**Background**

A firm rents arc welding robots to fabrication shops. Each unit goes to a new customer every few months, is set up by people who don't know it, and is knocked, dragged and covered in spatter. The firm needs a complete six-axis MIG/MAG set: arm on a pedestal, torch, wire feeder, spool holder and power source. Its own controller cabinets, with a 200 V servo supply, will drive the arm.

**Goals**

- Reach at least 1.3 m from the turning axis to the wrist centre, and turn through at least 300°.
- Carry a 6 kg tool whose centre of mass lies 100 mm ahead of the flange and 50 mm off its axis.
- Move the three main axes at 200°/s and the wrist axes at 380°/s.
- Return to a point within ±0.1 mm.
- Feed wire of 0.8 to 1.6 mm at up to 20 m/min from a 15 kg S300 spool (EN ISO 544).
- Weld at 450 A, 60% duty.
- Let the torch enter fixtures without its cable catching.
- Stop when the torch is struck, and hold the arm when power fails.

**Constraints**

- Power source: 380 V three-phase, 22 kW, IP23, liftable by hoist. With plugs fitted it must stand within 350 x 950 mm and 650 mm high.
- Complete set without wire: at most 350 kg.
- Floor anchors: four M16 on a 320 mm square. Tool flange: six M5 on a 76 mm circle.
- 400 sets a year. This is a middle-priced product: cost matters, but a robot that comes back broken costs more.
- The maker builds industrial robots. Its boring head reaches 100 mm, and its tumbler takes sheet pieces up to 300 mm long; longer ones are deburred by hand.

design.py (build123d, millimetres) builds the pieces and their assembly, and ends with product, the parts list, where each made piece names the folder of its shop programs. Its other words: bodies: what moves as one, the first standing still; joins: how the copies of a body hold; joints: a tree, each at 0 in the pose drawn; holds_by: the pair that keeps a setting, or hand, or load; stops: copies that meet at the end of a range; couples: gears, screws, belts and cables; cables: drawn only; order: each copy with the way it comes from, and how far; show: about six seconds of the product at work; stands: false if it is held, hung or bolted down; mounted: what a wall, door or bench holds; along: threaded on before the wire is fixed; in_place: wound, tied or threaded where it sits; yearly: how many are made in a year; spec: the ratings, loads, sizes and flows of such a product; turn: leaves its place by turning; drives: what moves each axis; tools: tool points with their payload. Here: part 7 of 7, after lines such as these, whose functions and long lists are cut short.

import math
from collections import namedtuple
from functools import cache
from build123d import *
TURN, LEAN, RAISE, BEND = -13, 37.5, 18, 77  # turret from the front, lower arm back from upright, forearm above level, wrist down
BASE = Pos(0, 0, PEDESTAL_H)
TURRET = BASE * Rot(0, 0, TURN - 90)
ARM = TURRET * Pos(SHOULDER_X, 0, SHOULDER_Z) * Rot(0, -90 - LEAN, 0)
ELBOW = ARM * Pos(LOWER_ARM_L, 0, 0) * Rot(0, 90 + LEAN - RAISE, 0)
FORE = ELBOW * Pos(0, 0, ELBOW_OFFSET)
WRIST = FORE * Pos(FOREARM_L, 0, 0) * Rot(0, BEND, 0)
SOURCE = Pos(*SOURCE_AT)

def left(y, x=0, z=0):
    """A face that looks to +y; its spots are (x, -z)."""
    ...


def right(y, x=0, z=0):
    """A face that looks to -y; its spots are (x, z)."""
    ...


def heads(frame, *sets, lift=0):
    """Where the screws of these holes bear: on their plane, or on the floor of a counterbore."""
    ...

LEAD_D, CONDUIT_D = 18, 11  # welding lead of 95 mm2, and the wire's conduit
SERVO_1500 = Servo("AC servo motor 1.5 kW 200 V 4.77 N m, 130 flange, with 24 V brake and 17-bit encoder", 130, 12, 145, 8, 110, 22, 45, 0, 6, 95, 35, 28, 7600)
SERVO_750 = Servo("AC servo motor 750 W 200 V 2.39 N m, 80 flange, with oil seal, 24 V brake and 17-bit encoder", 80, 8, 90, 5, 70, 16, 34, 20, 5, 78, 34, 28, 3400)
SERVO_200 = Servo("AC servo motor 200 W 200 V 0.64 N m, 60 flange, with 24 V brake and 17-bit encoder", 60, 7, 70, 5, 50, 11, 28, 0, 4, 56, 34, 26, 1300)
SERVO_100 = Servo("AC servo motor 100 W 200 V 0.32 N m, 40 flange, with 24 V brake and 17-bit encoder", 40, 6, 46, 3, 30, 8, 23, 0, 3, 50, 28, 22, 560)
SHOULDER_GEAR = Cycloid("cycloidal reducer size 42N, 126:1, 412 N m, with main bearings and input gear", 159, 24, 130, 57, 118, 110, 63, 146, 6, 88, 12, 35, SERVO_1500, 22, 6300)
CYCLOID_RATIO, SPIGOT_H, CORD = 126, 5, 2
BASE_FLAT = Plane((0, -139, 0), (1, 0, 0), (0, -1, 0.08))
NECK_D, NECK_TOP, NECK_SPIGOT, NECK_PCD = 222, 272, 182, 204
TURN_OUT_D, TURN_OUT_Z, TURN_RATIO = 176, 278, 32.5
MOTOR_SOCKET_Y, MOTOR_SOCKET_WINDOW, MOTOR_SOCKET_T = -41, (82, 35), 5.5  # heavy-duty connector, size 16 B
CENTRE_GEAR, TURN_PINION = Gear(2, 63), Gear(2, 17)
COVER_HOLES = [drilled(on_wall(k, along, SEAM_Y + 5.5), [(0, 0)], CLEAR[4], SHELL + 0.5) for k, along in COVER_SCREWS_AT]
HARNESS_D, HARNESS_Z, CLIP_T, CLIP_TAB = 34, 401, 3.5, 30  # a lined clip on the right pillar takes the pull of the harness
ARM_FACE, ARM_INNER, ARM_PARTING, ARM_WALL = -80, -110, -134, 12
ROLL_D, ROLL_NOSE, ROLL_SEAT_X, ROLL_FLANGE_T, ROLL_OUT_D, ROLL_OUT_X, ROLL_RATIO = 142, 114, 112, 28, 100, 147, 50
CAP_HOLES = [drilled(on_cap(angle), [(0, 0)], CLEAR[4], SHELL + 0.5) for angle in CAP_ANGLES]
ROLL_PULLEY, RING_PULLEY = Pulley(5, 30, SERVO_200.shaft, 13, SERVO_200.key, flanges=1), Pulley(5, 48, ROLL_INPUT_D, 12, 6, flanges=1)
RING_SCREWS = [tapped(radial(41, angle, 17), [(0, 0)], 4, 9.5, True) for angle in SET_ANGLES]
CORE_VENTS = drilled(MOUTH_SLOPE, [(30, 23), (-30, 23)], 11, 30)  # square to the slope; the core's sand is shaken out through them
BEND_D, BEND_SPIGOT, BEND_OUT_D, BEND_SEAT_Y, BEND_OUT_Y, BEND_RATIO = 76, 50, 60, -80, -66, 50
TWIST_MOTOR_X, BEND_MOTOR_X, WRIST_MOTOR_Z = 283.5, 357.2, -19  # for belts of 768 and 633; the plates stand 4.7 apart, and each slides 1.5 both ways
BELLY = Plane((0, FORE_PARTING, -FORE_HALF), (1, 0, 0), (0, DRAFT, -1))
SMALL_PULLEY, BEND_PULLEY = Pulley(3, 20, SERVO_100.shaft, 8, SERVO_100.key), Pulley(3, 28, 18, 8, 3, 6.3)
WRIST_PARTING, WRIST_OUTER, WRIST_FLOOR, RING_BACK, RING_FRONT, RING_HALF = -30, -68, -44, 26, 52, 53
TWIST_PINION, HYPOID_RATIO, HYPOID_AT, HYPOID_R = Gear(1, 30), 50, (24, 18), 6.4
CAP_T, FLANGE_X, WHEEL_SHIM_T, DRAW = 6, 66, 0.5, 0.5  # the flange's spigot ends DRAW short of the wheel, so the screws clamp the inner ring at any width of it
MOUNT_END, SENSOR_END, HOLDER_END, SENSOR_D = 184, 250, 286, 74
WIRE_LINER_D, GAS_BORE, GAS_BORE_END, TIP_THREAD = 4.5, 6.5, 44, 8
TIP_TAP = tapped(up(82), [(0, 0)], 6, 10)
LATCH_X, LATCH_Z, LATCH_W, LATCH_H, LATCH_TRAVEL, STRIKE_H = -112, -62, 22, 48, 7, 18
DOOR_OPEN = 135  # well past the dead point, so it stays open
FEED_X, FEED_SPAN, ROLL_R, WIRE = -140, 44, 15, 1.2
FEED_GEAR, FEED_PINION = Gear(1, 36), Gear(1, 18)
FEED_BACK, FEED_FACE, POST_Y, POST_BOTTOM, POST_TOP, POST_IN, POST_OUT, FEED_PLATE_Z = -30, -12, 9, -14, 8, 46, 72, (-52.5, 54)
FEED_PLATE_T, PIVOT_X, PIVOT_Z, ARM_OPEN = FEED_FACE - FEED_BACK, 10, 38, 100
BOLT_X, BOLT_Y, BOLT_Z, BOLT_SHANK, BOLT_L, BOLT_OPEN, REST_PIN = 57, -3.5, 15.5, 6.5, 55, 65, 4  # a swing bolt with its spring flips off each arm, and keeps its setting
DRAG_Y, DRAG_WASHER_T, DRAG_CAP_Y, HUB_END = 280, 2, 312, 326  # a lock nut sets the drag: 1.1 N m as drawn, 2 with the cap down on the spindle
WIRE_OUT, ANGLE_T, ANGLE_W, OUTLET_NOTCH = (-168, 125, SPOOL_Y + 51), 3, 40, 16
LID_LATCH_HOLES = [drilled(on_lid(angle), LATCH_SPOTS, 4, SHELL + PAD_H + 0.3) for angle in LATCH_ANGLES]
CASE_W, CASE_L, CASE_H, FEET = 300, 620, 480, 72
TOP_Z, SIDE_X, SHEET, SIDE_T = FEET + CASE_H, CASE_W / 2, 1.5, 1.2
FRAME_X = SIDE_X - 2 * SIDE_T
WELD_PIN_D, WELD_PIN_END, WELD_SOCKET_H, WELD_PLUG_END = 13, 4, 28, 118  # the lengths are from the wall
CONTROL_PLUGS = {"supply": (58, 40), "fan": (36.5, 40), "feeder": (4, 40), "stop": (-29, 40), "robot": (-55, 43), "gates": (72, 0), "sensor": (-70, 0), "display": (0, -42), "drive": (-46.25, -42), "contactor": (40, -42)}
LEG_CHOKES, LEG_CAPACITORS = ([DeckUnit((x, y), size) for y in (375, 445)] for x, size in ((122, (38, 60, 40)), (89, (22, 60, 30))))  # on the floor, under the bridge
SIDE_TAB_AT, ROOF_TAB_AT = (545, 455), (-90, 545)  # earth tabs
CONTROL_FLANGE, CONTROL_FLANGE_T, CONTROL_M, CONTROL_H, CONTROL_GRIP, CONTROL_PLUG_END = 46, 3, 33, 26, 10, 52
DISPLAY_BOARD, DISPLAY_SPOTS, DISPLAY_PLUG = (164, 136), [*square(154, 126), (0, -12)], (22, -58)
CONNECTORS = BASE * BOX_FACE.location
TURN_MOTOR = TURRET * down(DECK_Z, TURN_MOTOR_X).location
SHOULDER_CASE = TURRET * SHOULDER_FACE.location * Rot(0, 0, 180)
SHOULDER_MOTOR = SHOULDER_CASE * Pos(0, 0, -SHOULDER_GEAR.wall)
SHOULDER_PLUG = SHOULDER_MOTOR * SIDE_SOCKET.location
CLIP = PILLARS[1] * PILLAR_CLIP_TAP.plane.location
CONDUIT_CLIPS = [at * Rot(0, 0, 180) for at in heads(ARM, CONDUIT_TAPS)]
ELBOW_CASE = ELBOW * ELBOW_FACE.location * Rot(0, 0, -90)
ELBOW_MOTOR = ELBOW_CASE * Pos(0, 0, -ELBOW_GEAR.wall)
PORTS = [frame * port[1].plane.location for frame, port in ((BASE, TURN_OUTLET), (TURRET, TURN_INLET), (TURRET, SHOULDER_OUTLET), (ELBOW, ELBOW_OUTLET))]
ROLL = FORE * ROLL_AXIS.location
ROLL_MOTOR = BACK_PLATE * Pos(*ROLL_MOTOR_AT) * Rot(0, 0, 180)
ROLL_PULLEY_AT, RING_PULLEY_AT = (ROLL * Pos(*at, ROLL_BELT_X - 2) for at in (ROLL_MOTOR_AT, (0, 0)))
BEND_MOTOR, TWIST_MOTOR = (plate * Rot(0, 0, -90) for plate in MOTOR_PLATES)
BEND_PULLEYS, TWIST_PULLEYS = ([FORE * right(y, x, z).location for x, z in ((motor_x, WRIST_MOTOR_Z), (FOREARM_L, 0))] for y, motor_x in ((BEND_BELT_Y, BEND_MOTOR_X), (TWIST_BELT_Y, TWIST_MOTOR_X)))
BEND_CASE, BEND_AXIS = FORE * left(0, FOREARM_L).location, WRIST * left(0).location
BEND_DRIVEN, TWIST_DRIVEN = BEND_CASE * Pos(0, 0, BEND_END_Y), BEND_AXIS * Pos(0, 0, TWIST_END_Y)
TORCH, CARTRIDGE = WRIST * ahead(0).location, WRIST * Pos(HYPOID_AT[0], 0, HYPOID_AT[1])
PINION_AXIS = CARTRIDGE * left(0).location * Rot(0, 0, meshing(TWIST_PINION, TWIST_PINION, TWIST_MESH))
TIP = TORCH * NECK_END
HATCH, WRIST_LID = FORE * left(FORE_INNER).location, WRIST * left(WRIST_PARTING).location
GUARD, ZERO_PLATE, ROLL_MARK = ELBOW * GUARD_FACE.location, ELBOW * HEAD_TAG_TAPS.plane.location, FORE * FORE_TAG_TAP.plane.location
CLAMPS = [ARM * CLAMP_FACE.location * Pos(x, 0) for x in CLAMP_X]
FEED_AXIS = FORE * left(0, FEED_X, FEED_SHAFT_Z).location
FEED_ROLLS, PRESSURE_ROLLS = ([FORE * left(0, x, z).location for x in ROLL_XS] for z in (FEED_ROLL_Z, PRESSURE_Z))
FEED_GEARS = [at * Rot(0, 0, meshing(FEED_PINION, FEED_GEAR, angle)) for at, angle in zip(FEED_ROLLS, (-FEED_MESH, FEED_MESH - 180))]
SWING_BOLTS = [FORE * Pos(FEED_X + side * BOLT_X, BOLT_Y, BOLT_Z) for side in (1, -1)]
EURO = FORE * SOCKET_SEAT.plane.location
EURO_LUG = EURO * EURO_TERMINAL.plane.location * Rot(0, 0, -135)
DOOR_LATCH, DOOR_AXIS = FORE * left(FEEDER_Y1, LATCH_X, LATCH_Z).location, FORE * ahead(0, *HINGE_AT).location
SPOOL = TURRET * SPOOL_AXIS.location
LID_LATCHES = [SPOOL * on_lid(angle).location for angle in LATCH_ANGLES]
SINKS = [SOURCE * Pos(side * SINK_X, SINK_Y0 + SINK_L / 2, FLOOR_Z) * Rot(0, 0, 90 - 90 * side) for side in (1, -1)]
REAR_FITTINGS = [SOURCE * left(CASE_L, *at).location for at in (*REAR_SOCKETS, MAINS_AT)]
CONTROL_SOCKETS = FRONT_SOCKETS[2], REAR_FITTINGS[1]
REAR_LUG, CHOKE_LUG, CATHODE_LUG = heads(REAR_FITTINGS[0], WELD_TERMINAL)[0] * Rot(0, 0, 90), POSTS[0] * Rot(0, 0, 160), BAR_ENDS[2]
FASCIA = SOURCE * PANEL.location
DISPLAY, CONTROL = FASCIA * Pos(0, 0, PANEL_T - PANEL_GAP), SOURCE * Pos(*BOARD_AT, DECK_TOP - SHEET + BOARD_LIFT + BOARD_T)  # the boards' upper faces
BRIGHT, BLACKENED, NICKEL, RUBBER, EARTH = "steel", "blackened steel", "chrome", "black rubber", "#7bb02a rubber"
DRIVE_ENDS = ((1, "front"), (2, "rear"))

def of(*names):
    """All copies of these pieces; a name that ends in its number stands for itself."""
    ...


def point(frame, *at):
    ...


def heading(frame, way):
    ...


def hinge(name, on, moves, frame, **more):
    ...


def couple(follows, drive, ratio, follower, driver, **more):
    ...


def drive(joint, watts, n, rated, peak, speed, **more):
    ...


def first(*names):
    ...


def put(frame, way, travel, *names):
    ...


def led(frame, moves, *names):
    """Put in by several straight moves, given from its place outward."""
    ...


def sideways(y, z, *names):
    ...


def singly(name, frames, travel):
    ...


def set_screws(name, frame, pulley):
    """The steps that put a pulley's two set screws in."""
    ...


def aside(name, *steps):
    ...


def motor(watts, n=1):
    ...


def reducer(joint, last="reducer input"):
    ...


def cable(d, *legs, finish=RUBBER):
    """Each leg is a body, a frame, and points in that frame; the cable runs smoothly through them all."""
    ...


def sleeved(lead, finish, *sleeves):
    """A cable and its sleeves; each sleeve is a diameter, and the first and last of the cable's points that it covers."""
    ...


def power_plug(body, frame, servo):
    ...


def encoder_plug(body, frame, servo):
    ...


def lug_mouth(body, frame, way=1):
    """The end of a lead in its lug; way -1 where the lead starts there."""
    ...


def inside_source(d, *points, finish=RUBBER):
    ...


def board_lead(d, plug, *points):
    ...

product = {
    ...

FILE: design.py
    # Screws of the arm, torch and feeder go in with medium threadlocker, those of the reducers are of class 12.9, and liquid gasket seals the turret on J1, the wrist on J5 and the motors' flanges
    # Each axis has its whole range. Not every pair of angles is free: with the lower arm over 25 degrees back, the feeder can reach the turret hood, and the torch can reach
    # turret, pedestal and power source. The controller's forbidden zones prevent that, and a range can't say so
    "joints": [
        hinge("turn", "frame", "turret", TURRET * Pos(0, 0, NECK_TOP), range=[-170 - TURN, 170 - TURN]),
        hinge("shoulder", "turret", "lower arm", ARM * left(ARM_FACE).location, range=[-90 + LEAN, 155 + LEAN]),
        hinge("elbow", "lower arm", "elbow", ELBOW * right(ARM_FACE).location, range=[-85 + LEAN - RAISE, 180 + LEAN - RAISE]),
        hinge("roll", "elbow", "forearm", ROLL * Pos(0, 0, ROLL_OUT_X), range=[-190, 190]),
        hinge("bend", "forearm", "wrist", BEND_AXIS * Pos(0, 0, BEND_OUT_Y), range=[-130 - BEND, 110 - BEND]),
        hinge("twist", "wrist", "flange", TORCH * Pos(0, 0, RING_FRONT), range=[-400, 400]),
        hinge("turn input", "turret", "turn input", TURRET * Pos(0, 0, NECK_TOP)),
        hinge("turn rotor", "turret", "turn rotor", TURN_MOTOR),
        hinge("shoulder rotor", "turret", "shoulder rotor", SHOULDER_MOTOR),
        hinge("elbow rotor", "elbow", "elbow rotor", ELBOW_MOTOR),
        hinge("roll input", "elbow", "roll input", RING_PULLEY_AT),
        hinge("roll rotor", "elbow", "roll rotor", ROLL_MOTOR),
        hinge("bend input", "forearm", "bend input", BEND_PULLEYS[1]),
        hinge("bend rotor", "forearm", "bend rotor", BEND_MOTOR),
        hinge("twist pinion", "wrist", "twist pinion", PINION_AXIS),
        hinge("twist input", "wrist", "twist input", TWIST_DRIVEN),
        hinge("twist rotor", "forearm", "twist rotor", TWIST_MOTOR),
        hinge("feed", "elbow", "feed shaft", FEED_AXIS),
        hinge("front feed roll", "elbow", "front feed roll", FEED_ROLLS[0]),
        hinge("rear feed roll", "elbow", "rear feed roll", FEED_ROLLS[1]),
        *[hinge(f"{end} bolt", "elbow", f"{end} bolt", at * face(0).location, range=[0, BOLT_OPEN], holds_by=of(f"Thrust washer-{n}", f"{end.title()} pressure arm"))
          for (n, end), at, face in zip(DRIVE_ENDS, SWING_BOLTS, (left, right))],
        *[hinge(f"{end} arm", "elbow", f"{end} arm", FORE * face(FEED_FACE, FEED_X + x, PIVOT_Z).location, range=[0, ARM_OPEN], holds_by=of(f"Pivot washer-{n}", f"{end.title()} pressure arm"),
                after={"latch": LATCH_TRAVEL, "door": DOOR_OPEN, f"{end} bolt": BOLT_OPEN}) for (n, end), x, face in zip(DRIVE_ENDS, (PIVOT_X, -PIVOT_X), (right, left))],
        hinge("front pressure roll", "front arm", "front pressure roll", PRESSURE_ROLLS[0]),
        hinge("rear pressure roll", "rear arm", "rear pressure roll", PRESSURE_ROLLS[1]),
        hinge("spool", "turret", "spool", SPOOL * Pos(0, 0, DRAG_Y), holds_by=of("Drag washer", "Spool hub")),
        hinge("door", "elbow", "door", DOOR_AXIS, range=[0, DOOR_OPEN], after={"latch": LATCH_TRAVEL}, holds_by="hand"),
        {"name": "latch", "type": "slide", "on": "door", "moves": "latch", "at": point(DOOR_LATCH), "axis": heading(DOOR_LATCH, "-y"), "range": [0, LATCH_TRAVEL], "holds_by": "hand"},  # a spring inside the latch shoots the bolt
    ],
    "stops": [
        {"joint": "door", "at": 0, "between": of("Feeder door", "Feeder case")}, {"joint": "door", "at": DOOR_OPEN, "between": of("Door leaf", "Case leaf")},
        *[{"joint": "latch", "at": at, "between": of("Latch bolt", "Latch body")} for at in (0, LATCH_TRAVEL)],
        *[{"joint": f"{end} {joint}", "at": at, "between": of(*pair)} for n, end in DRIVE_ENDS for joint, at, *pair in (
            ("bolt", 0, f"Swing bolt-{n}", f"{end.title()} pressure arm"), ("bolt", BOLT_OPEN, f"Swing bolt-{n}", f"Stop pin-{n + 1}"),
            ("arm", 0, f"Pressure roll outer ring-{n}", f"Feed roll-{n}"), ("arm", ARM_OPEN, f"{end.title()} pressure arm", "Stop pin-1"))],
    ],
    "couples": [
        couple("turn input", "turn", TURN_RATIO, "Turn reducer input", "Turn reducer output", unit=True),
        couple("turn rotor", "turn input", CENTRE_GEAR.teeth / TURN_PINION.teeth, "Turn pinion", "Centre gear"),
        couple("shoulder rotor", "shoulder", -CYCLOID_RATIO, "Shoulder input gear", "Shoulder reducer output", unit=True),
        couple("elbow rotor", "elbow", -CYCLOID_RATIO, "Elbow input gear", "Elbow reducer output", unit=True),
        couple("roll input", "roll", -ROLL_RATIO, "Roll reducer input", "Roll reducer output", unit=True),
        couple("roll rotor", "roll input", None, "Roll pulley", "Ring pulley", belt="Roll belt-1"),
        couple("bend input", "bend", BEND_RATIO, "Bend reducer input", "Bend reducer output", unit=True),
        couple("bend rotor", "bend input", None, "Small pulley-1", "Bend pulley", belt="Bend belt-1"),
        couple("twist pinion", "twist", HYPOID_RATIO, "Hypoid pinion", "Hypoid wheel", unit=True),
        couple("twist input", "twist pinion", -1, "Twist pinion-1", "Twist pinion-2"),
        couple("twist rotor", "twist input", None, "Small pulley-2", "Twist pulley", belt="Twist belt-1"),
        couple("front feed roll", "feed", -FEED_PINION.teeth / FEED_GEAR.teeth, "Feed gear-1", "Feed pinion"),
        couple("rear feed roll", "feed", -FEED_PINION.teeth / FEED_GEAR.teeth, "Feed gear-2", "Feed pinion"),
        # the wire lies between the rolls and turns the pressure rolls
        couple("front pressure roll", "front feed roll", None, "Pressure roll outer ring-1", "Feed roll-1", friction=True),
        couple("rear pressure roll", "rear feed roll", None, "Pressure roll outer ring-2", "Feed roll-2", friction=True),
    ],
    # Rated: motor x ratio x 0.8 (cycloidal), 0.6 to 0.7 (strain wave, hypoid), and no more than the reducer's; the motors run at 4500 to 5700 rpm at full speed
    "drives": [
        drive("turn", 750, 1, 230, 690, 225), drive("shoulder", 1500, 1, 410, 1020, 225), drive("elbow", 750, 2, 230, 610, 225),
        drive("roll", 200, 1, 30, 90, 425), drive("bend", 100, 1, 15.5, 34, 425), drive("twist", 100, 2, 10, 25, 629, **{"with": "bend"}),
        {"joint": "feed", "by": of("Feed motor", "Feed shaft"), "rated": 1.4, "peak": 4, "speed": 3180},
    ],
    "tools": [{"on": "Tool flange-1", "at": point(TORCH, 0, 0, FLANGE_X), "payload_kg": 6}],
    # Rails of the arm. Its controller stands in a cabinet of its own, with a servo amplifier for each axis, and plugs into the two sockets of the base.
    #   200 V, three phases and earth to each motor, in the motor trunk and the harness: J1 and J3 4.4 A (13 A peak, 1.5 mm2), J2 9 A (27 A peak, 2.5 mm2), J4 1.6 A, J5 and J6 0.9 A (0.5 mm2)
    #   24 V 3 A from the controller's brake outputs: a pair in each power lead; a spring sets the brake when it drops
    #   5 V 1 A and RS-485 from the amplifiers, 3.6 V from the encoder battery: the encoder trunk and a lead to each encoder
    #   24 V stop circuit: it runs in the encoder trunk, the harness and the torch cable through the shock sensor. This, or the pendant's stop button, drops the controller's safety relay,
    #     and with it the drives' contactor, the brakes, and a dry contact in the stop loop of the power source
    # Rails of the power source:
    #   3 x 380 V 37 A from the mains cord, by the breaker and the contactor, to the rectifier. The contactor's leading resistors charge the capacitors without overshoot
    #     The earth core ends on the earth stud, and leads run on to both side panels, the roof and the front panel
    #   380 V 1 A from the breaker, by two fuses, to the control transformer: 230 V for the auxiliary supply, 18 V for the gate drivers
    #   540 V 45 A from the rectifier, by the capacitors, to the IGBT bridge and the transformer; the bleed resistor takes it under 60 V in 10 s
    #     The bridge switches at zero voltage: the control board shifts its legs' phase, and ends each pulse at the peak that the current transformer reads
    #     A choke of 56 uH and a blocking capacitor run from each leg to minus. Their 19 A swing the leg's 11 nF in 0.3 us of the 0.5 us dead time, with no load too
    #   12 to 45 V 500 A at 60% duty from the diodes, by the choke, to the plus sockets, in bars of 100 mm2 and leads of 95 mm2 with crimped lugs; the work returns by the minus socket and the current sensor
    #     Each half of the secondary feeds three diodes of 200 A side by side, 83 A mean each; between pulses the current freewheels through all six
    #     The voltage transducer reads both posts. It and the Hall sensor isolate this circuit from the board, whose link to the robot is isolated too
    #   24 V 18 A from the auxiliary supply: by the contactor's fourth pole to the feed drive and its motor (5 A, 14.3 A peak, 1.5 mm2), and by a fuse of 4 A to the control board,
    #     which switches the fan (1.3 A) and the gas valve (0.25 A); 16.6 A at the most
    #   24 V 0.4 A stop loop, from the board through the front control socket to the robot's controller and back, and through a cut-out on each heat sink.
    #     It holds in the contactor and the board's stop relay, with no processor between.
    #     Either one ends arc and feed: the contactor cuts the mains and the feed drive's supply; the relay cuts the pulses' 12 V, the feed drive's enable and the gas valve
    #   5 V 0.4 A from the control board's regulator: its controller, the robot link, the sensors, the feed encoder and the display board
    # The mains cord and the gas hose are cut off outside their glands, the work lead is left off, and cores that run together are drawn as one cable
    "cables": [
        # from the base through J1 into the hood
        cable(14, ("frame", CONNECTORS, (0, MOTOR_SOCKET_Y, -18), (0, MOTOR_SOCKET_Y, -45)), ("frame", BASE, (-8, 48, 143), (-10, 11, 172), (-10, 10, 215)), ("turret", TURRET, (-8, -12, 330), (-6, -14, 365), (2, -22, 395))),
        cable(9, ("frame", CONNECTORS, (-24, 2, -10), (-24, 2, -45)), ("frame", BASE, (-8, 66, 114), (10, 30, 138), (12, 13, 172), (12, 12, 215)), ("turret", TURRET, (-16, 6, 330), (-14, 12, 370), (-8, 16, 400))),
        *[cable(2, ("frame", CONNECTORS, (12, y, -40), (10, y, -47), (-4, y, -46), (-14, y, -26), (-16, y, -10)), finish=finish) for y, finish in ((-1, "red rubber"), (5, RUBBER))],
        cable(3, ("frame", CONNECTORS, (-36, -30, -18), (-36, -26, -34), (-36, 6, -40), (-14, 24, -30), (0, 25, -9)), finish=EARTH),
        cable(7, ("turret", TURRET, (2, -22, 395), (0, -18, 440), (-15, -8, 474), (-40, -2, 474)), power_plug("turret", TURN_MOTOR, SERVO_750)),
        cable(4, ("turret", TURRET, (-8, 16, 400), (-12, 8, 450), (-35, -25, 490), (-68, -47, 478), (-80, -49, 460)), encoder_plug("turret", TURN_MOTOR, SERVO_750)),
        cable(8, ("turret", TURRET, (2, -22, 395), (14, -4, 418), (44, 27, 424), (68, 42, 423), (82, 61, 411), (79, 84, 390), (85, 105, 369)), ("turret", SHOULDER_PLUG, (48, 0, 29), (42, 0, 29))),
        cable(4, ("turret", TURRET, (-8, 16, 400), (10, 24, 412), (50, 31, 415), (72, 40, 415), (83, 58, 402), (84, 112, 398), (122, 140, 372), (153, 145, 374)), encoder_plug("turret", SHOULDER_MOTOR, SERVO_1500)),
        # the harness: the leads of J3 to J6, feeder cable and gas hose, none over 9 thick, lie loose in a wrap. Its loops at shoulder and elbow have cloth sleeves, and are gripped at both ends
        *sleeved(cable(HARNESS_D, ("turret", TURRET, (-2.8, -30, HARNESS_Z), (-2.8, -52, HARNESS_Z), (-8, -112, 382), (21, -160, 332), (100, -180, 310), (172, -168, 363)),
                       ("lower arm", ARM, (13, -174, -12), (115, -196, -6), (210, -190.7, -8), (240, -190.1, -8), (420, -186.3, -8), (440, -185.9, -8), (508, -204, 3)),
                       ("elbow", ELBOW, (-16, -226, 1), (23, -248, 86), (90, -212, 122), (116, -146, 125), (98, -64, 128), (98, -26, 128)), finish="#34363b rubber"), "#1c1d21 rubber", (44, 3, 5), (52, 14, 16)),
        cable(7, ("elbow", ELBOW, (98, -26, 122), (102, 4, 100), (95, 22, 52), (88, 32, 24), (80, 38, 11), (62, 42, 8), (50, 72, -4), (46, 118, -20), (28, 138, -28), (8, 136, -30)), power_plug("elbow", ELBOW_MOTOR, SERVO_750)),
        cable(4, ("elbow", ELBOW, (104, -26, 124), (110, 4, 102), (100, 22, 56), (86, 34, 24), (64, 40, 15), (51, 68, 14), (51, 108, 6)), encoder_plug("elbow", ELBOW_MOTOR, SERVO_750)),
        cable(5, ("elbow", FORE, (92, -26, -108), (78, -13, -128), (34, -12, -137), (-50, -9, -141), (-80, -6, -141), (-84, 4, -141)), power_plug("elbow", ROLL_MOTOR, SERVO_200)),
        cable(4, ("elbow", FORE, (90, -26, -110), (76, -17, -130), (34, -17, -136), (-25, -10, -160), (-60, 12, -182), (-71, 28, -180)), encoder_plug("elbow", ROLL_MOTOR, SERVO_200)),
        # J5 and J6 pass the hollow roll axis beside the torch cable
        cable(8, ("elbow", FORE, (96, -26, -96), (84, 6, -88), (50, 15, -84.5), (24, 15, -84), (0, 8, -54), (20, 2, -25), (50, 0, -19.5)), ("forearm", FORE, (160, 0, -19.5), (215, 14, -22), (245, 24, -22))),
        *[lead for x, at in ((TWIST_MOTOR_X, TWIST_MOTOR), (BEND_MOTOR_X, BEND_MOTOR)) for lead in (
            cable(4, ("forearm", FORE, (245, 24, -22), (x - 18, 22, -28), (x - 4, 16, -33)), power_plug("forearm", at, SERVO_100)),
            cable(3, ("forearm", FORE, (245, 24, -22), (x + 8, 24, -17), (x + 26, 14, -19), (x + 27, 4, -19)), encoder_plug("forearm", at, SERVO_100)))],
        # weld lead of 95 mm2, from the power source to the Euro socket. It crosses to the elbow beside the harness, where the lower arm never comes, and a clip holds it there
        cable(LEAD_D, ("frame", REAR_FITTINGS[0], (0, 0, WELD_PLUG_END), (0, 0, WELD_PLUG_END + 20)), ("frame", BASE, (214, 628, -244), (138, 620, -180), (45, 370, -10)), ("frame", CONNECTORS, (-22, 42, 50), (-22, 42, -25)),
              ("frame", BASE, (-14, 30, 95), (-6, -10, 190)), ("turret", TURRET, (13, 2, 250), (12, 7, 308), (13, -14, 346), (9, -54, 365), (2, -109, 348), (29, -161, 280), (125, -220, 293), (186, -208, 337), (211, -203, 388)),
              ("lower arm", ARM, (-10, -204, -23), (99, -207, 26), (215, -182.6, 17), (240, -182.1, 17), (420, -178.3, 17), (440, -177.9, 17), (551, -190, 67)),
              ("elbow", ELBOW, (-24, -204, 29), (69, -229, 51), (146, -161, 59), (121, -71, 89), (65, -53.7, 90), (45, -53.7, 90), (-22, -52, 75), (-91, -38, 21)),
              ("elbow", FORE, (-157, 12, -215), (-260, 51, -226), (-343, 46, -227), (-397, 56, -182), (-399, 53, -128), (-368, 49, -91), (-305, 52, -78), (-240, 52, -78), (-160, 40, -72)), lug_mouth("elbow", EURO_LUG)),
        # feeder cable and gas hose: into the harness, and out of it at the elbow
        cable(8, ("frame", REAR_FITTINGS[1], (0, 0, CONTROL_PLUG_END), (0, 0, CONTROL_PLUG_END + 10)), ("frame", BASE, (420, 545, -262), (250, 560, -235), (90, 400, -20)), ("frame", CONNECTORS, (25, 42, 50), (25, 42, -25)),
              ("frame", BASE, (20, 35, 95), (13, -5, 190)), ("turret", TURRET, (-4, 17, 330), (-3, 4, 378), (-2, -30, 398))),
        cable(7, ("frame", CONNECTORS, (18, 42, 30), (18, 42, -25)), ("frame", BASE, (10, 35, 100), (4, 2, 190)), ("turret", TURRET, (-4, 3, 330), (-10, -4, 378), (-8, -30, 404)), finish="blue rubber"),
        cable(9, ("elbow", FORE, (96, -26, -104), (76, -10, -122), (34, -12, -128.5), (-70, -11, -124), (-135, 40, -122), (-230, 76, -150), (-365, 74, -163), (-414, 58, -118), (-378, 28, -84), (-310, 15, -78), (-262, 15, -78), (-228, 10, -78), (-212, -12, -78))),
        cable(3, ("elbow", FORE, (-245, 14, -78), (-200, 22, -86), (-100, 22, -76), (-64, 20, -68))),
        cable(3, ("elbow", FORE, (-245, 14, -78), (-200, 26, -66), (-110, 12, -62), (-70, 12, -34), (-60, 8, -10))),
        cable(7, ("elbow", FORE, (100, -26, -100), (88, 8, -96), (50, 19.5, -91.5), (20, 19.5, -91.5), (-22, 20, -91)), finish="blue rubber"),
        cable(7, ("elbow", FORE, (-78, 20, -91), (-84, 20, -91), (-109, 33, -82), (-114, 48, -50), (-113, 23, -12), (-89, 13, -5), (-84, 13, -5)), finish="blue rubber"),

        # the wire, and its conduit with a PTFE liner from the spool case to the inlet guide; no bend is tighter than the R 106 of the spool's core, so the wire takes no further set.
        # The conduit runs in clips up the lower arm's back edge, and from there hangs free on the elbow's side of the arm
        cable(WIRE, ("turret", SPOOL, (48, 129.5, WIRE_OUT[2]), (WIRE_OUT[0] + 50, *WIRE_OUT[1:])), finish="copper"),
        cable(CONDUIT_D, ("turret", SPOOL, (WIRE_OUT[0] + 50, *WIRE_OUT[1:]), (WIRE_OUT[0] - 26, *WIRE_OUT[1:])),
              ("turret", TURRET, (-329, 238, 388), (-378, 190, 385), (-397, 121, 380), (-372, 10, 367), (-290, -105, 347), (-182, -197, 314), (-50, -230, 282), (44, -231, 321), (86, -222, 396)),
              ("lower arm", ARM, (60, -209, 53), (145, -186, 51), (208, -155, 67), (288, -132.3, 64.2), (312, -132.3, 64.2), (415, -132.3, 64.2), (506, -125, 66)),
              ("elbow", FORE, (-84, -52, -251), (-151, 49, -242), (-282, 99, -265), (-395, 76, -217), (-429, 37, -132), (-406, 12, -63), (-358, 1, -20), (-301, 0, 0), (FEED_X - POST_OUT - 8, 0, 0))),
        cable(WIRE, ("elbow", FORE, (FEED_X - POST_OUT - 8, 0, 0), (FEED_X + POST_OUT, 0, 0)), finish="copper"),
        # torch cable with current, gas, wire liner and the sensor's pair. A spring sleeve guards its arch; it runs bare through the wrist, with 9 of play all round.
        # It slides in the forearm, and lies there in a bow: of its 874, J5 takes 818 at +110 and 870 at -130 degrees for a bend of R 90
        *sleeved(cable(26, ("elbow", EURO, (0, 0, 75), (0, 0, 110)), ("forearm", FORE, (113, 7, 0), (187, -16, 11), (253, -35, 17), (318, -24, 14), (378, 12, 18), (448, 21, 43), (509, 7, 59), (562, -4, 47), (606, 0, 20)),
                       ("wrist", WRIST, (37, 2, 5), (116, 0, 2)), ("flange", TORCH, (0, 0, 180), (0, 0, 200))), "#151a24 rubber", (38, 6, 10)),
        cable(WIRE_LINER_D, ("flange", TORCH, (0, 0, 200), (0, 0, 300), (0, -7.7, 347.4)), ("flange", TIP, (0, 0, -30), (0, 0, -14), (0, 0, GAS_BORE_END), (0, 0, TIP_TAP.plane.origin.Z - TIP_THREAD)), finish="steel"),  # the wire's liner in the neck
        cable(2, ("frame", CONTROL_SOCKETS[0], (0, 0, CONTROL_H + 5), (-3, -20, CONTROL_H + 6), (-14, -31, 28), (-24, -16, 18), (-24, 6, 10), (-18, 18, 7.5)), finish="steel"),  # the dust cap's chain
        # inside the power source
        inside_source(14, (-70, 650, 440), (-70, 600, 440), (-45, 556, 470), (0, 548, 516), (48, 560, 518), (60, 568, 481)),
        inside_source(5, (-70, 600, 440), (-85, 575, 425), (-112, 572, 390), (-115, 575, 364), finish=EARTH),
        inside_source(3, (-115, 575, 360), (-122, 560, 400), (-126, 546, 448), (10 - FRAME_X, *SIDE_TAB_AT), finish=EARTH),
        inside_source(3, (-115, 575, 360), (-80, 555, 400), (0, 545, 440), (110, 544, 452), (FRAME_X - 10, *SIDE_TAB_AT), finish=EARTH),
        inside_source(3, (-115, 575, 360), (-108, 552, 420), (-94, 545, 500), (*ROOF_TAB_AT, TOP_Z - 11), finish=EARTH),
        cable(3, ("frame", SOURCE, (-115, 575, 360), (-130, 520, 380), (-136, 350, 392), (-118, 120, 405)), ("frame", DISPLAY, (*DISPLAY_SPOTS[2], -22), (*DISPLAY_SPOTS[2], -3)), finish=EARTH),
        inside_source(10, (70, 580, 399), (78, 575, 394), (112, 555, 395), (130, 500, 420), (128, 380, 470), (120, 270, 496), (114, 219, 487), (112, 201, 460)),
        inside_source(10, (126, 210, 410), (126, 260, 412), (124, 318, 398), (112, 350, 360), (112, 352, 325), (124, 440, 250), (118, 490, 212), (94, 500, 207.5)),
        inside_source(5, (45, 585, 399), (42, 585, 384), (18, 585, 362), (-3, 585, 358), finish="brown rubber"),
        inside_source(5, (-30, 570, 358), (-20, 556, 359), (8, 542, 370), (13, 510, 380), (13, 440, 400), (16, 398, 410), (18, 384, 410), finish="brown rubber"),
        inside_source(5, (32, 384, 410), (34, 394, 409), (40, 402, 400), (42, 404, 388), finish="brown rubber"),
        *[inside_source(3, (66, 350, 400), (96, 358, 396), (108, 362, 360), (108, 362, 330), (103, y, 240), (102, y, 200), (98, y, 192), finish="grey rubber") for y in (316, 444)],
        *[lead for finish, k in (("red rubber", 1), (RUBBER, -1)) for lead in (
            inside_source(6, (94, 420, 165 + 14 * k), (114, 414, 170 + 14 * k), (120 - 4 * k, 390, 250), (100, 350 + 4 * k, 330), (100, 350 + 4 * k, 368), (98, 356 + 4 * k, 412), (70, 400, 470), (0, 432, 488), (-20 + 11 * k, 440, 461), finish=finish),
            inside_source(6, (-20 + 11 * k, 440, 461), (-20 + 11 * k, 475, 472), (-20 + 11 * k, 510, 461), finish=finish), inside_source(6, (-80 + 11 * k, 440, 461), (-80 + 11 * k, 475, 472), (-80 + 11 * k, 510, 461), finish=finish),
            inside_source(6, (-20 + 11 * k, 475 + 35 * k, 461), (-50 + 11 * k, 475 + 35 * k, 476), (-80 + 11 * k, 475 + 35 * k, 461), finish=finish),
            inside_source(2, (-80 + 11 * k, 475 + 35 * k, 461), (-100 + 11 * k, 475 + 40 * k, 470), (-124, 475 + 40 * k, 420), (-126, 475 + 34 * k, 366), (-126, 475 + 25 * k, 358), finish=finish),
            inside_source(6, (94, 500, 165 + 14 * k), (104, 494, 165 + 14 * k), (110, 460, 165 + 14 * k), (104, 426, 165 + 14 * k), (94, 420, 165 + 14 * k), finish=finish),
            inside_source(6, (94, 420, 165 + 14 * k), (108, 380, 165 + 14 * k), (94, 340, 165 + 14 * k), finish=finish),
            inside_source(2, (62 * k, 122, 202), (58 * k, 130, 225), (-70 + 20 * k, 200, 270), (-112 + 3 * k, 320, 310), (-118 + 3 * k, 345, 335), (-122 + 3 * k, 335, 375), (-118 + 6 * k, 200, 372), (-108 + 10 * k, 154, 366), finish=finish))],
        inside_source(8, (94, 420, 207.5), (112, 405, 224), (100, 275, 204), (60, 246, 170), (44, 244, 168)),
        inside_source(8, (94, 340, 207.5), (116, 338, 198), (124, 338, 150), (108, 320, 108), (104, 298, 101.5), (104, 274, 101.5), (86, 248, 120), (44, 244, 144)),  # through the current transformer
        cable(LEAD_D, lug_mouth("frame", CATHODE_LUG, -1), ("frame", SOURCE, (-92, 188, 203), (-50, 163, 191), (-5, 153, 168), (34, 150, 146)), finish="red rubber"),
        cable(LEAD_D, lug_mouth("frame", CHOKE_LUG, -1), ("frame", SOURCE, (-40, 164, 218), (-95, 225, 242), (-122, 320, 252), (-122, 480, 252), (-117, 545, 246), (-113, 583, 220)), lug_mouth("frame", REAR_LUG), finish="red rubber"),
        *[lead for y, at in zip((340, 420), (unit.at[1] for unit in LEG_CHOKES)) for lead in (  # each leg, by its choke and capacitor, to minus
            inside_source(4, (94, y, 207.5), (116, y + 6, 204), (134, at - 16, 172), (132, at - 14, 135), (130, at - 14, 113.5)),
            inside_source(4, (122, at + 16, 113.5), (117, at + 16, 125), (104, at + 16, 129), (93, at + 16, 119), (91, at + 16, 103.5)),
            inside_source(4, (92, at - 16, 103.5), (98, at - 16, 118), (110, y + 8, 134), (106, y + 2, 148), (94, y, 151.5)))],
        board_lead(3, "stop", (-60, 290, 400), (-100, 330, 386), (-104, 356, 335), (-100, 395, 280), (-88, 416, 254), (-75, 420, 249.5)),  # by the cut-outs
        inside_source(3, (-75, 420, 249.5), (-88, 424, 264), (-70, 426, 298), (0, 426, 304), (70, 426, 298), (88, 424, 264), (75, 420, 249.5), finish="grey rubber"),
        board_lead(3, "stop", (40, 282, 408), (106, 316, 394), (111, 343, 335), (100, 395, 280), (88, 416, 254), (75, 420, 249.5)),
        board_lead(5, "supply", (72, 295, 385), (76, 370, 376), (72, 390, 372)),
        board_lead(4, "fan", (60, 280, 400), (110, 325, 385), (118, 342, 335), (128, 480, 290), (100, 575, 250), (70, 590, 240)),
        board_lead(8, "feeder", (30, 268, 425), (98, 310, 415), (116, 358, 345), (130, 430, 240), (126, 540, 136), (112, 585, 130), (112, 608, 130)),
        board_lead(5, "robot", (-70, 280, 400), (-108, 325, 390), (-110, 348, 335), (-70, 300, 305), (-20, 90, 250), (0, 66, 140), (0, 47, 114)),
        board_lead(3, "stop", (-40, 284, 400), (-70, 282, 402)),
        board_lead(3, "contactor", (52, 182, 392), (72, 178, 394), (84.5, 178, 394)),
        board_lead(4, "drive", (-45, 174, 388), (-45, 165, 378), (-45, 160, 370)),
        inside_source(6, (100, 390, 372), (104, 372, 390), (102, 290, 432), (98, 230, 438), (98, 210, 438), finish="red rubber"),  # 24 V by the contactor to the feed drive, and from it into the feeder cable
        inside_source(6, (84.5, 140, 436), (56, 134, 430), (33, 124, 404), (28, 122, 380), finish="red rubber"),
        inside_source(6, (20, 150, 380), (22, 156, 402), (26, 210, 424), (30, 268, 425)),
        board_lead(5, "gates", (86, 250, 392), (108, 320, 388), (108, 338, 335), (102, 328, 260), (103, 324, 200), (98, 324, 190)),
        inside_source(4, (98, 324, 182), (106, 330, 190), (104, 380, 198), (106, 430, 192), (98, 436, 184), finish="grey rubber"),
        *[inside_source(2, (102, 328, 260), (116 + k, 300, 200), (118 + k, 290, 140), (116 + k, 288, 121.5), finish="grey rubber") for k in (-4, 4)],  # the current transformer
        board_lead(3, "sensor", (-88, 200, 394), (-106, 160, 392), (-108, 142, 378)),  # the arc's voltage
        board_lead(4, "sensor", (-88, 250, 392), (-114, 320, 388), (-118, 344, 335), (-112, 220, 260), (-104, 140, 160), (-92, 124, 148)),
        cable(5, ("frame", CONTROL, (*CONTROL_PLUGS["display"], 9), (*CONTROL_PLUGS["display"], 18), (0, -90, 44), (14, -140, 40)), ("frame", DISPLAY, (*DISPLAY_PLUG, -30), (*DISPLAY_PLUG, -10)), finish="grey rubber"),
    ],
    "order": [
        # pedestal, base and J1
        first("Floor plate"), put(BASE, "+z", 40, "Column"), put(BASE, "+z", 340, "Foot gusset"), put(BASE, "+z", 120, "Head gusset"), put(BASE, "+z", 30, "Top plate"),
        put(BASE, "+z", 40, "Floor anchor"), put(BASE, "+z", 20, "Base pin"), put(BASE, "+z", 30, "Base"), put(BASE, "+z", 60, "Base screw"), put(BASE, "+z", 20, "Eye bolt-1"),
        put(BASE * BASE_FLAT.location, "+z", 15, "Base front screw"), put(BASE, "+z", 20, "Stop block pin"), put(BASE, "+z", 20, "Stop block"), put(BASE, "+z", 60, "Stop block screw"),
        put(BASE, "+z", 30, "Tube O-ring"), put(BASE, "+z", 30, "Cable tube"), put(BASE, "+z", 30, "Tube screw"),
        aside("connectors", first("Connector plate"), put(CONNECTORS, "+z", 25, "Motor socket", "Encoder socket", "Base gland"), put(CONNECTORS, "+z", 30, "Motor socket screw"), put(CONNECTORS, "-z", 20, "Connector nut"),
              put(CONNECTORS, "-z", 20, "Encoder battery"), put(CONNECTORS, "+z", 20, "Battery screw", "Base earth screw"), put(CONNECTORS, "-z", 25, "Base earth nut")),
        put(CONNECTORS, "+z", 40, "@connectors"), put(CONNECTORS, "+z", 20, "Connector plate screw"),
        aside("turn reducer", first(*reducer("Turn")), put(BASE, "-z", 20, "Turn O-ring"), put(BASE, "+z", 30, "Turret pin")),
        put(BASE, "+z", 130, "@turn reducer"), put(BASE, "+z", 80, "Neck screw"), put(BASE, "+z", 50, "Centre gear"), put(BASE, "+z", 30, "Centre gear screw"),
        aside("turret", first("Turret"), put(TURRET, "-z", 70, "Turn seal", "Turn stop"), put(TURRET, "-y", 20, "Shoulder seal")),
        put(BASE, "+z", 70, "@turret"), put(BASE, "+z", 70, "Turret screw"),
        aside("turn motor", first(*motor(750)), put(TURN_MOTOR, "+z", 20, "Turn pinion"), put(TURN_MOTOR, "+z", 10, "Pinion washer"), put(TURN_MOTOR, "+z", 20, "Pinion screw")),
        put(BASE, "+z", 50, "@turn motor"), put(BASE, "+z", 20, "Turn motor screw"), put(BASE, "+z", 15, "Pillar stud"), put(BASE, "+z", 220, "Hood pillar"),
        put(BASE, "+z", 180, "Harness clip-1"), put(CLIP, "+z", 14, "Clip screw-1"),
        # J2 and the lower arm
        aside("shoulder reducer", first(*reducer("Shoulder", "input gear")), put(SHOULDER_CASE, "-z", 20, "Shoulder O-ring"), put(SHOULDER_CASE, "+z", 20, "Shoulder pin")),
        put(TURRET, "-y", 30, "@shoulder reducer"), put(TURRET, "-y", 60, "Shoulder case screw"),
        put(TURRET, "+y", 130, *motor(1500)), put(TURRET, "+y", 100, "Shoulder motor screw"), put(TURRET, "-y", 60, "Input gear screw-1"), led(SHOULDER_PLUG, [(0, 0, 14), (0, 90, 0)], "Shoulder plug"),
        aside("lower arm", first("Lower arm"), put(ARM, "+y", 15, "Hub O-ring")), put(ARM, "-y", 20, "@lower arm"), put(ARM, "-y", 60, *of("Hub washer")[:SHOULDER_GEAR.out_n]), put(ARM, "-y", 80, "Shoulder hub screw"),
        # elbow with J3 and J4
        aside("elbow", first("Elbow housing"), put(ELBOW, "-y", 40, "Elbow seal", "Harness bush"),
              aside("elbow reducer", first(*reducer("Elbow", "input gear")), put(ELBOW_CASE, "-z", 20, "Elbow O-ring"), put(ELBOW_CASE, "+z", 20, "Elbow pin")),
              put(ELBOW, "-y", 70, "@elbow reducer"), put(ELBOW, "-y", 50, "Elbow case screw"),
              put(ELBOW, "+y", 130, *motor(750, 2)), put(ELBOW, "+y", 40, "Elbow motor screw"), put(ELBOW, "-y", 60, "Input gear screw-2"),
              aside("harness angle", first("Harness angle"), put(ELBOW, "+x", 10, "Harness clip-2"), put(ELBOW, "+x", 50, "Clip screw-2"), put(ELBOW, "-x", 10, "Clip nut")),
              put(ELBOW, "-y", 50, "@harness angle"), put(ELBOW, "-y", 50, "Lead clip"), put(ELBOW, "-y", 50, "Harness angle screw"),
              aside("roll reducer", first(*reducer("Roll")), put(ROLL, "-z", 30, "Ring pulley"), *singly("Ring set screw", heads(RING_PULLEY_AT, *RING_SCREWS), 15)),
              put(ROLL, "-z", 120, "@roll reducer"), put(ROLL, "-z", 90, "Roll case screw"), put(ROLL, "+z", 110, "Roll shaft"), put(ROLL, "+z", 30, "Roll shaft screw", "Root pin"),
              # the motor's pulley goes through the back plate into the belt, which is held open and watched through the guard's window in front of it
              put(ROLL, "-z", 30, "Roll belt"), put(ROLL, "-z", 20, "Back plate"), put(ROLL, "-z", 20, "Back plate screw", "Motor lead grommet"),
              aside("roll motor", first(*motor(200)), put(ROLL, "+z", 20, "Roll pulley"), *set_screws("Roll set screw", ROLL_PULLEY_AT, ROLL_PULLEY)),
              put(ROLL, "-z", 40, "@roll motor"), put(ROLL, "-z", 20, "Roll motor washer"), put(ROLL, "-z", 20, "Roll motor screw")),
        put(ARM, "+y", 30, "@elbow"), put(ARM, "-y", 60, *of("Hub washer")[SHOULDER_GEAR.out_n:]), put(ARM, "-y", 80, "Elbow hub screw"),
        put(ARM, "-y", 60, "Sealing washer"), put(ARM, "-y", 60, "Grease plug"), *singly("Port plug", PORTS, 15),
        # forearm with J5, wrist with J6
        put(FORE, "+x", 20, "Forearm"), put(FORE, "+x", 30, "Root screw"), *singly("Hole plug", heads(FORE, CORE_VENTS), 20),
        put(FORE, "+y", 60, *reducer("Bend")), put(FORE, "+y", 20, "Bend case screw"), put(FORE, "-y", 20, "Shaft needle bearing"),
        aside("wrist", first("Wrist housing"), put(WRIST, "-y", 15, "Wrist pin"), put(WRIST, "-y", 45, "Pinion cartridge", "Hypoid pinion"), put(WRIST, "-y", 25, "Cartridge screw"), put(WRIST, "-y", 15, "Twist pinion-2"),
              put(WRIST, "-y", 25, "Shaft bearing inner ring", "Shaft bearing outer ring"), put(WRIST, "-y", 20, "Retainer washer"), put(WRIST, "-y", 25, "Retainer screw"),
              aside("twist shaft", first("Twist shaft"), put(WRIST, "+x", 10, "Shaft key"), put(WRIST, "+y", 20, "Twist pinion-1"), put(WRIST, "+y", 15, "Shaft spacer")),
              put(WRIST, "-y", 30, "@twist shaft"), put(WRIST, "+y", 25, "Shaft washer-2"), put(WRIST, "+y", 30, "Shaft screw-2"), put(WRIST, "-y", 10, "Sealing disc"),
              put(WRIST, "+x", 30, "Twist seal"), aside("wheel", first("Hypoid wheel"), put(WRIST, "+x", 20, "Cable liner")), put(WRIST, "+x", 30, "@wheel"), put(WRIST, "+x", 30, "Wheel shim"),
              put(WRIST, "+x", 30, "Twist bearing outer ring", "Twist bearing inner ring"), put(WRIST, "+x", 20, "Bearing cap"), put(WRIST, "+x", 20, "Bearing cap screw"),
              aside("flange", first("Tool flange"), put(WRIST, "+x", 15, "Flange pin")), put(WRIST, "+x", 30, "@flange"), put(WRIST, "+x", 40, "Flange screw")),
        put(WRIST, "+y", 60, "@wrist"), put(WRIST, "+y", 50, "Wrist screw"), put(WRIST, "+y", 10, "Wrist lid"), put(WRIST, "+y", 15, "Wrist lid screw"),
        *[step for n, name, at, pulley in ((1, "Bend", BEND_MOTOR, BEND_PULLEYS[0]), (2, "Twist", TWIST_MOTOR, TWIST_PULLEYS[0])) for step in (
            aside(f"{name} motor", first(*motor(100, n)), put(at, "+z", 30, f"Motor plate-{n}"), put(at, "+z", 15, f"{name} motor screw"), put(at, "+z", 25, f"Small pulley-{n}"),
                  *set_screws(f"{name} motor set screw", pulley, SMALL_PULLEY)),
            put(at, "+z", 110, f"@{name} motor"))],
        put(FORE, "-y", 15, "Motor plate screw"),
        # each belt is looped round both pulleys, between their flanges, as the driven one slides up to its shoulder
        put(FORE, "-y", 25, "Bend pulley"), {**first("Bend belt"), "in_place": "wound"}, *set_screws("Bend set screw", BEND_DRIVEN, BEND_PULLEY),
        put(FORE, "-y", 15, "Twist pulley"), {**first("Twist belt"), "in_place": "wound"}, put(FORE, "-y", 10, "Shaft washer-1"), put(FORE, "-y", 10, "Shaft screw-1"),
        # covers, once the harness is in
        put(FORE, "-y", 30, "Belt cover"), put(FORE, "-y", 15, "Belt cover screw"), put(HATCH, "+z", 10, "Forearm hatch"), put(HATCH, "+z", 15, "Hatch screw"), put(FORE * BELLY.location, "+z", 15, "Forearm screw"),
        put(ROLL_MARK, "+z", 10, "Roll mark"), put(ROLL_MARK, "+z", 15, "Roll mark screw"), put(ZERO_PLATE, "+z", 10, "Zero plate"), put(ZERO_PLATE, "+z", 15, "Zero plate screw"),
        put(ELBOW, "+y", 10, "Plug washer"), put(ELBOW, "+y", 15, "Head plug"), put(ELBOW, "+y", 20, "Eye bolt-3"), put(GUARD, "+z", 10, "Cable guard"), put(GUARD, "+z", 15, "Guard screw"),
        put(ELBOW, "+y", 150, "Elbow cap"), *singly("Elbow cap screw", heads(ELBOW, *CAP_HOLES), 15),
        *[step for n in (1, 2) for step in (aside(f"clamp {n}", first(f"Harness clamp-{n}"), put(CLAMPS[0], "-z", 40, f"Clamp lining-{n}")), put(CLAMPS[0], "+z", 10, f"@clamp {n}"))],
        put(CLAMPS[0], "+z", 15, "Clamp screw"), put(CONDUIT_CLIPS[0], "+z", 10, "Conduit clip"), put(CONDUIT_CLIPS[0], "+z", 20, "Clip screw-3", "Clip screw-4"),
        put(TURRET, "+y", 110, "Turret cover"), *singly("Turret cover screw", heads(TURRET, *COVER_HOLES), 15),
        put(BASE, "+z", 240, "Turret hood"), put(BASE, "+z", 10, "Hood washer"), put(BASE, "+z", 20, "Hood screw"), put(BASE, "+z", 20, "Eye bolt-2"),
        # torch
        put(TORCH, "+z", 10, "Torch mount"), put(TORCH, "+z", 30, "Mount screw"), put(TORCH, "+z", 10, "Shock sensor"), put(TORCH, "+z", 80, "Sensor screw"),
        put(TORCH, "+z", 10, "Gas O-ring", "Neck pin"),
        aside("neck", aside("brazed neck", first("Torch neck"), put(TORCH, "-z", 35, "Neck foot"), put(TIP, "+z", 20, "Tip holder")), first("@brazed neck"),
              {**first("Neck sleeve"), "along": "Torch neck-1"}, {**first("Neck cap"), "along": "Neck sleeve-1"},
              put(TORCH, "+y", 15, "Neck cap screw"), put(TIP, "+z", 95, "Insulator"), put(TIP, "+z", 15, "Contact tip"), put(TIP, "+z", 115, "Gas nozzle")),
        put(TORCH, "+z", 15, "@neck"), led(TORCH, [(0, 0, 50), (0, 120, 0)], *of("Neck foot screw")[:2]), put(TORCH, "+z", 50, *of("Neck foot screw")[2:]),
        # wire feeder
        aside("feeder case", first("Feeder case"), put(FORE, "+y", 160, "Case nut"), led(FORE, [(-5, 0, 0), (0, 0, 220)], "Feeder bracket"),
              put(FORE, "-x", 15, "Feeder gland", "Lead gland"), led(FORE, [(15, 0, 0), (0, 0, 220)], "Feeder gland nut", "Lead gland nut"), put(FORE, "+z", 220, "Gas valve"), put(FORE, "-z", 10, "Valve screw")),
        put(FORE, "+z", 220, "@feeder case"), led(FORE, [(-20, 0, 0), (0, 0, 220)], "Feeder screw", "Bracket screw", "Feeder grommet"),
        aside("wire drive", first("Feed motor", "Feed shaft"), put(FORE, "+y", 25, "Feed plate"), put(FORE, "+y", 25, "Feed plate screw"), put(FORE, "+y", 15, "Feed pinion"),
              put(FORE, "+y", 15, "Feed pinion washer"), put(FORE, "+y", 15, "Feed pinion screw"),
              put(FORE, "+y", 25, "Axle washer"),
              *[step for (n, end), at in zip(DRIVE_ENDS, FEED_GEARS) for step in (
                  aside(f"{end} gear", first(f"Feed gear-{n}"), put(at, "+z", 20, f"Roll needle bearing-{n}"), put(at, "+x", 10, f"Drive pin-{n}")), put(at, "+z", 25, f"@{end} gear"))],
              put(FORE, "+y", 35, "Centre guide"), put(FORE, "+y", 20, "Feed roll"), put(FORE, "+y", 10, "Roll washer"), put(FORE, "+y", 35, "Roll axle"),
              put(FORE, "-x", 45, "Inlet guide"),
              put(FORE, "+y", 25, "Front pressure arm", "Rear pressure arm", "Bolt spacer"), put(FORE, "+x", 30, "Swing bolt-1"), put(FORE, "-x", 30, "Swing bolt-2"),
              put(FORE, "+y", 25, "Bolt pivot", "Stop pin"), put(FORE, "+x", 60, "Euro socket"), put(FORE, "+y", 40, "Euro socket screw"), put(FORE, "+y", 10, "Pivot washer", "Bearing shim"), put(FORE, "+y", 20, "Arm pivot"),
              *[put(FORE, "+y", 15, f"Pressure roll inner ring-{n}", f"Pressure roll outer ring-{n}") for n in (1, 2)], put(FORE, "+y", 20, "Pressure axle"),
              put(FORE, "+z", 45, "Thrust washer"), put(FORE, "+z", 45, "Pressure spring"), put(FORE, "+z", 25, "Pressure knob")),
        led(FORE, [(0, 3, 0), (0, 0, 210)], "@wire drive"), put(FORE, "-y", 15, "Feed motor screw"), led(FORE, [(15, 0, 0), (0, 110, 0)], "Euro plug"),
        put(FORE, "+y", 70, "Cable lug-1"), put(FORE, "+y", 80, "Socket terminal screw-4"),
        aside("door", first("Feeder door"), put(FORE, "-z", 10, "Door nut"), put(FORE, "+z", 10, "Case leaf", "Door leaf"), put(FORE, "+z", 10, "Door leaf screw"),
              led(DOOR_LATCH, [(0, 0, 1.2), (0, -7.5, 0), (0, 0, 20)], "Latch body", "Latch bolt")),
        put(FORE, "+z", 30, "@door"), put(FORE, "-y", 10, "Case leaf screw"),
        # spool case
        put(TURRET, "+y", 30, "Spool beam"), put(BASE, "+z", 40, "Beam screw"), put(TURRET, "+y", 100, "Spool tray"), put(TURRET, "+y", 10, "Tray washer"), put(TURRET, "+y", 25, "Tray screw"),
        aside("spool case", first("Spool stand"), put(SPOOL, "+z", 10, "Spool shell"), put(SPOOL, "+z", 40, "Spool spindle"), put(SPOOL, "-z", 50, "Spindle screw", "Shell screw"),
              put(SPOOL, "+z", 35, "Shell washer"), put(SPOOL, "+z", 35, "Shell nut"),
              aside("outlet", first("Outlet angle"), put(SPOOL, "-x", 15, "Conduit gland"), put(SPOOL, "+x", 15, "Conduit nut")),
              put(SPOOL, "-x", 100, "@outlet"), put(SPOOL, "-z", 20, "Outlet screw"), put(SPOOL, "+z", 35, "Outlet washer"), put(SPOOL, "+z", 35, "Outlet nut"),
              put(SPOOL, "+z", 25, "Drag stud"), aside("hub", first("Spool hub"), put(SPOOL, "+z", 15, "Hub pin")),
              put(SPOOL, "+z", 135, "@hub"), put(SPOOL, "+z", 50, "Drag washer"), put(SPOOL, "+z", 50, "Drag spring"), put(SPOOL, "+z", 20, "Drag cap"), put(SPOOL, "+z", 20, "Drag nut"),
              put(SPOOL, "+z", 130, "Wire spool"), put(SPOOL, "+z", 25, "Spool nut"),
              aside("lid", first("Spool lid"), *singly("Lid insert", heads(SPOOL, *LID_LATCH_HOLES), 15)), put(SPOOL, "+z", 120, "@lid"),
              *singly("Toggle latch", LID_LATCHES, 15), *singly("Toggle latch screw", heads(SPOOL, *LID_LATCH_HOLES), 15)),
        put(TURRET, "+y", 120, "@spool case"), put(BASE, "+z", 260, "Stand screw"), put(BASE, "-z", 40, "Stand nut"),
        # power source: it is filled through its open sides
        aside("power source", first("Source floor"), put(SOURCE, "+y", 30, "Rear wall"), put(SOURCE, "-y", 60, "Source deck"), put(SOURCE, "-y", 120, "Front wall"),
              put(SOURCE, "+z", 40, "Lifting beam"), put(SOURCE, "+z", 10, "Eye nut"), put(SOURCE, "-z", 50, "Eye nut screw"),
              put(SOURCE, "-z", 10, "Case foot"), sideways(0, 45, "Foot screw"), sideways(0, -35, "Control standoff"), sideways(0, -45, "Earth stud"), led(SOURCE, [(0, 0, 25), (0, -15, 0), (0, 0, 220)], "Earth nut"), put(SOURCE, "+z", 220, "Deck grommet"),
              put(SOURCE, "-y", 60, "Bezel"), put(SOURCE, "-y", 40, "Corner screw"), put(SOURCE, "+y", 50, "Brow screw"), put(SOURCE, "+z", 10, "Roof seal", "Hood seal"),
              put(SOURCE, "-y", 40, "Grille"), put(SOURCE, "-y", 70, "Panel hood"), led(SOURCE, [(0, 40, 0), (0, 0, 2), (300, 0, 0)], "Front screw"),
              sideways(-30, 0, "Fan"), put(SOURCE, "+y", 15, "Weather louvre"), put(SOURCE, "+y", 30, "Fan screw"),
              put(SOURCE, "-y", 60, "Weld socket-1", "Weld socket-2", "Control socket-1"), sideways(30, 0, "Front nut"), put(SOURCE, "-y", 60, *of("Control socket screw")[:4]), put(SOURCE, "-y", 30, "Dust cap"),
              put(SOURCE, "+y", 20, "Weld socket-3", "Control socket-2", "Mains gland"), led(SOURCE, [(0, -90, 0), (300, 0, 0)], "Rear nut"), put(SOURCE, "+y", 40, *of("Control socket screw")[4:]), put(SOURCE, "+y", 30, "Feeder plug", "Weld plug"),
              *[step for n, way, side, modules in ((1, "+x", "Right", (("Rectifier", "IGBT module"), ("Gate driver",))), (2, "-x", "Left", (("Diode module",), ("Diode bar",), ("Diode bar screw",)))) for step in (
                  aside(f"{side} sink", first(f"Heat sink-{n}"), *[put(SOURCE, way, 20, *layer) for layer in modules], put(SOURCE, way, 30, f"{side} module screw", f"Thermal cut-out-{n}")),
                  led(SINKS[n - 1], [(0, 0, 30), (150, 0, 0)], f"@{side} sink"))],
              led(SOURCE, [(-2, 0, 0), (0, 0, 30), (-CASE_W, 0, 0)], "Transformer"), led(SOURCE, [(-35, 0, 0), (0, 0, 30), (-CASE_W, 0, 0)], "Current sensor"), put(SOURCE, "+x", CASE_W, "Tail screw-4"),
              put(SOURCE, "-x", 60, "Cable lug-4"), put(SOURCE, "-x", 70, *of("Tail screw")[:3]), *[led(SOURCE, [(14, 0, 0), (0, 0, 110), (-100, 0, 0)], copy) for copy in of("Tail nut")],
              *[sideways(0, 30, name) for name in ("Choke", "Current transformer", "Blocking capacitor", "Commutating choke")], put(SOURCE, "-z", 15, "Floor screw", "Floor unit screw"),
              sideways(8, 20, "Busbar"), sideways(16, 0, *of("Socket terminal screw")[:2]), *[sideways(0, 30, copy) for copy in ("Post terminal screw-2", "Cable lug-3", "Post terminal screw-1")],
              *[led(SOURCE, [(0, -30, 0), (-60, 0, 0)], copy) for copy in ("Cable lug-2", "Socket terminal screw-3")],
              led(SOURCE, [(0, 0, 5), (0, -30, 0), (0, 0, 220)], "Fuse block"), led(SOURCE, [(0, 0, 15), (0, 40, 0), (0, 0, 220)], "Feed drive", "Voltage transducer"),
              put(SOURCE, "+z", 220, "Capacitor", "Auxiliary supply", "Control transformer", "Contactor", "Bleed resistor"),
              *[sideways(0, -30, name) for name in ("Capacitor nut", "Supply screw", "Transformer screw", "Fuse block screw", "Deck unit screw")],
              led(SOURCE, [(0, -62, 0), (0, 0, 160)], "Breaker"), put(SOURCE, "+y", 20, "Breaker boot"), put(SOURCE, "+y", 25, "Breaker screw"), put(SOURCE, "+z", 220, "Control board"), put(SOURCE, "+z", 220, "Control board screw"),
              aside("fascia", first("Front panel"), put(FASCIA, "+z", 15, "Display standoff"),
                    aside("display", first("Display board"), put(FASCIA, "+z", 10, "LED display", "Panel key", "Panel encoder")),
                    put(FASCIA, "-z", 25, "@display"), put(FASCIA, "-z", 10, "Display board screw"), put(FASCIA, "+z", 20, "Panel film"), put(FASCIA, "+z", 20, "Knob O-ring"), put(FASCIA, "+z", 20, "Panel knob")),
              put(SOURCE, "-y", 70, "@fascia"),
              aside("right side", first("Right panel"), put(SOURCE, "-x", 15, "Earth tab-2")), put(SOURCE, "+x", 20, "@right side"), put(SOURCE, "+x", 15, "Right panel screw"),
              aside("left side", first("Left panel"), put(SOURCE, "+x", 15, "Earth tab-1")), put(SOURCE, "-x", 20, "@left side"), put(SOURCE, "-x", 15, "Left panel screw"),
              aside("roof", first("Source roof"), put(SOURCE, "-z", 50, "Earth tab-3"), put(SOURCE, "+z", 30, "Recessed handle")),
              put(SOURCE, "+z", 50, "@roof"), put(SOURCE, "+z", 20, "Eye bolt-4", "Eye bolt-5"), put(SOURCE, "+x", 15, "Right roof screw"), put(SOURCE, "-x", 15, "Left roof screw")),
        put(SOURCE, "+x", 100, "@power source"),
    ],
    "show": [
        {"move": {"turn": -25, "shoulder": 55, "elbow": -20, "roll": 25, "bend": -20, "twist": -60}, "seconds": 1.6},
        {"move": {"turn": 20, "shoulder": 62, "elbow": -8, "roll": -25, "bend": -8, "twist": 60, "feed": -2880, "spool": 150}, "seconds": 2.6, "steady": True},
        {"move": {"turn": 30, "shoulder": 30, "elbow": 5, "roll": -110, "bend": -110, "twist": 200}, "seconds": 1.2},
        {"move": {"turn": 0, "shoulder": 0, "elbow": 0, "roll": 0, "bend": 0, "twist": 0}, "seconds": 1.4},
    ],
    "stands": False,
    "mounted": of("Floor plate", "Floor anchor", "Source floor"),
    "spec": {"grams": 298000, "volts": 380, "watts": 22000, "ip": 23, "mates": [["Tool flange-1", "PCD 76"], ["Floor plate-1", "holes 320"]],
             "loads": [{"on": "Tool flange-1", "newtons": 60}, {"on": "Spool spindle-1", "newtons": 155}],
             "flows": [{"of": "shielding gas", "bar": 0.5, "in": point(TORCH, 0, 0, SENSOR_END - 20), "out": point(TIP, 6, 0, 100), "bore": 1.5}]},
}
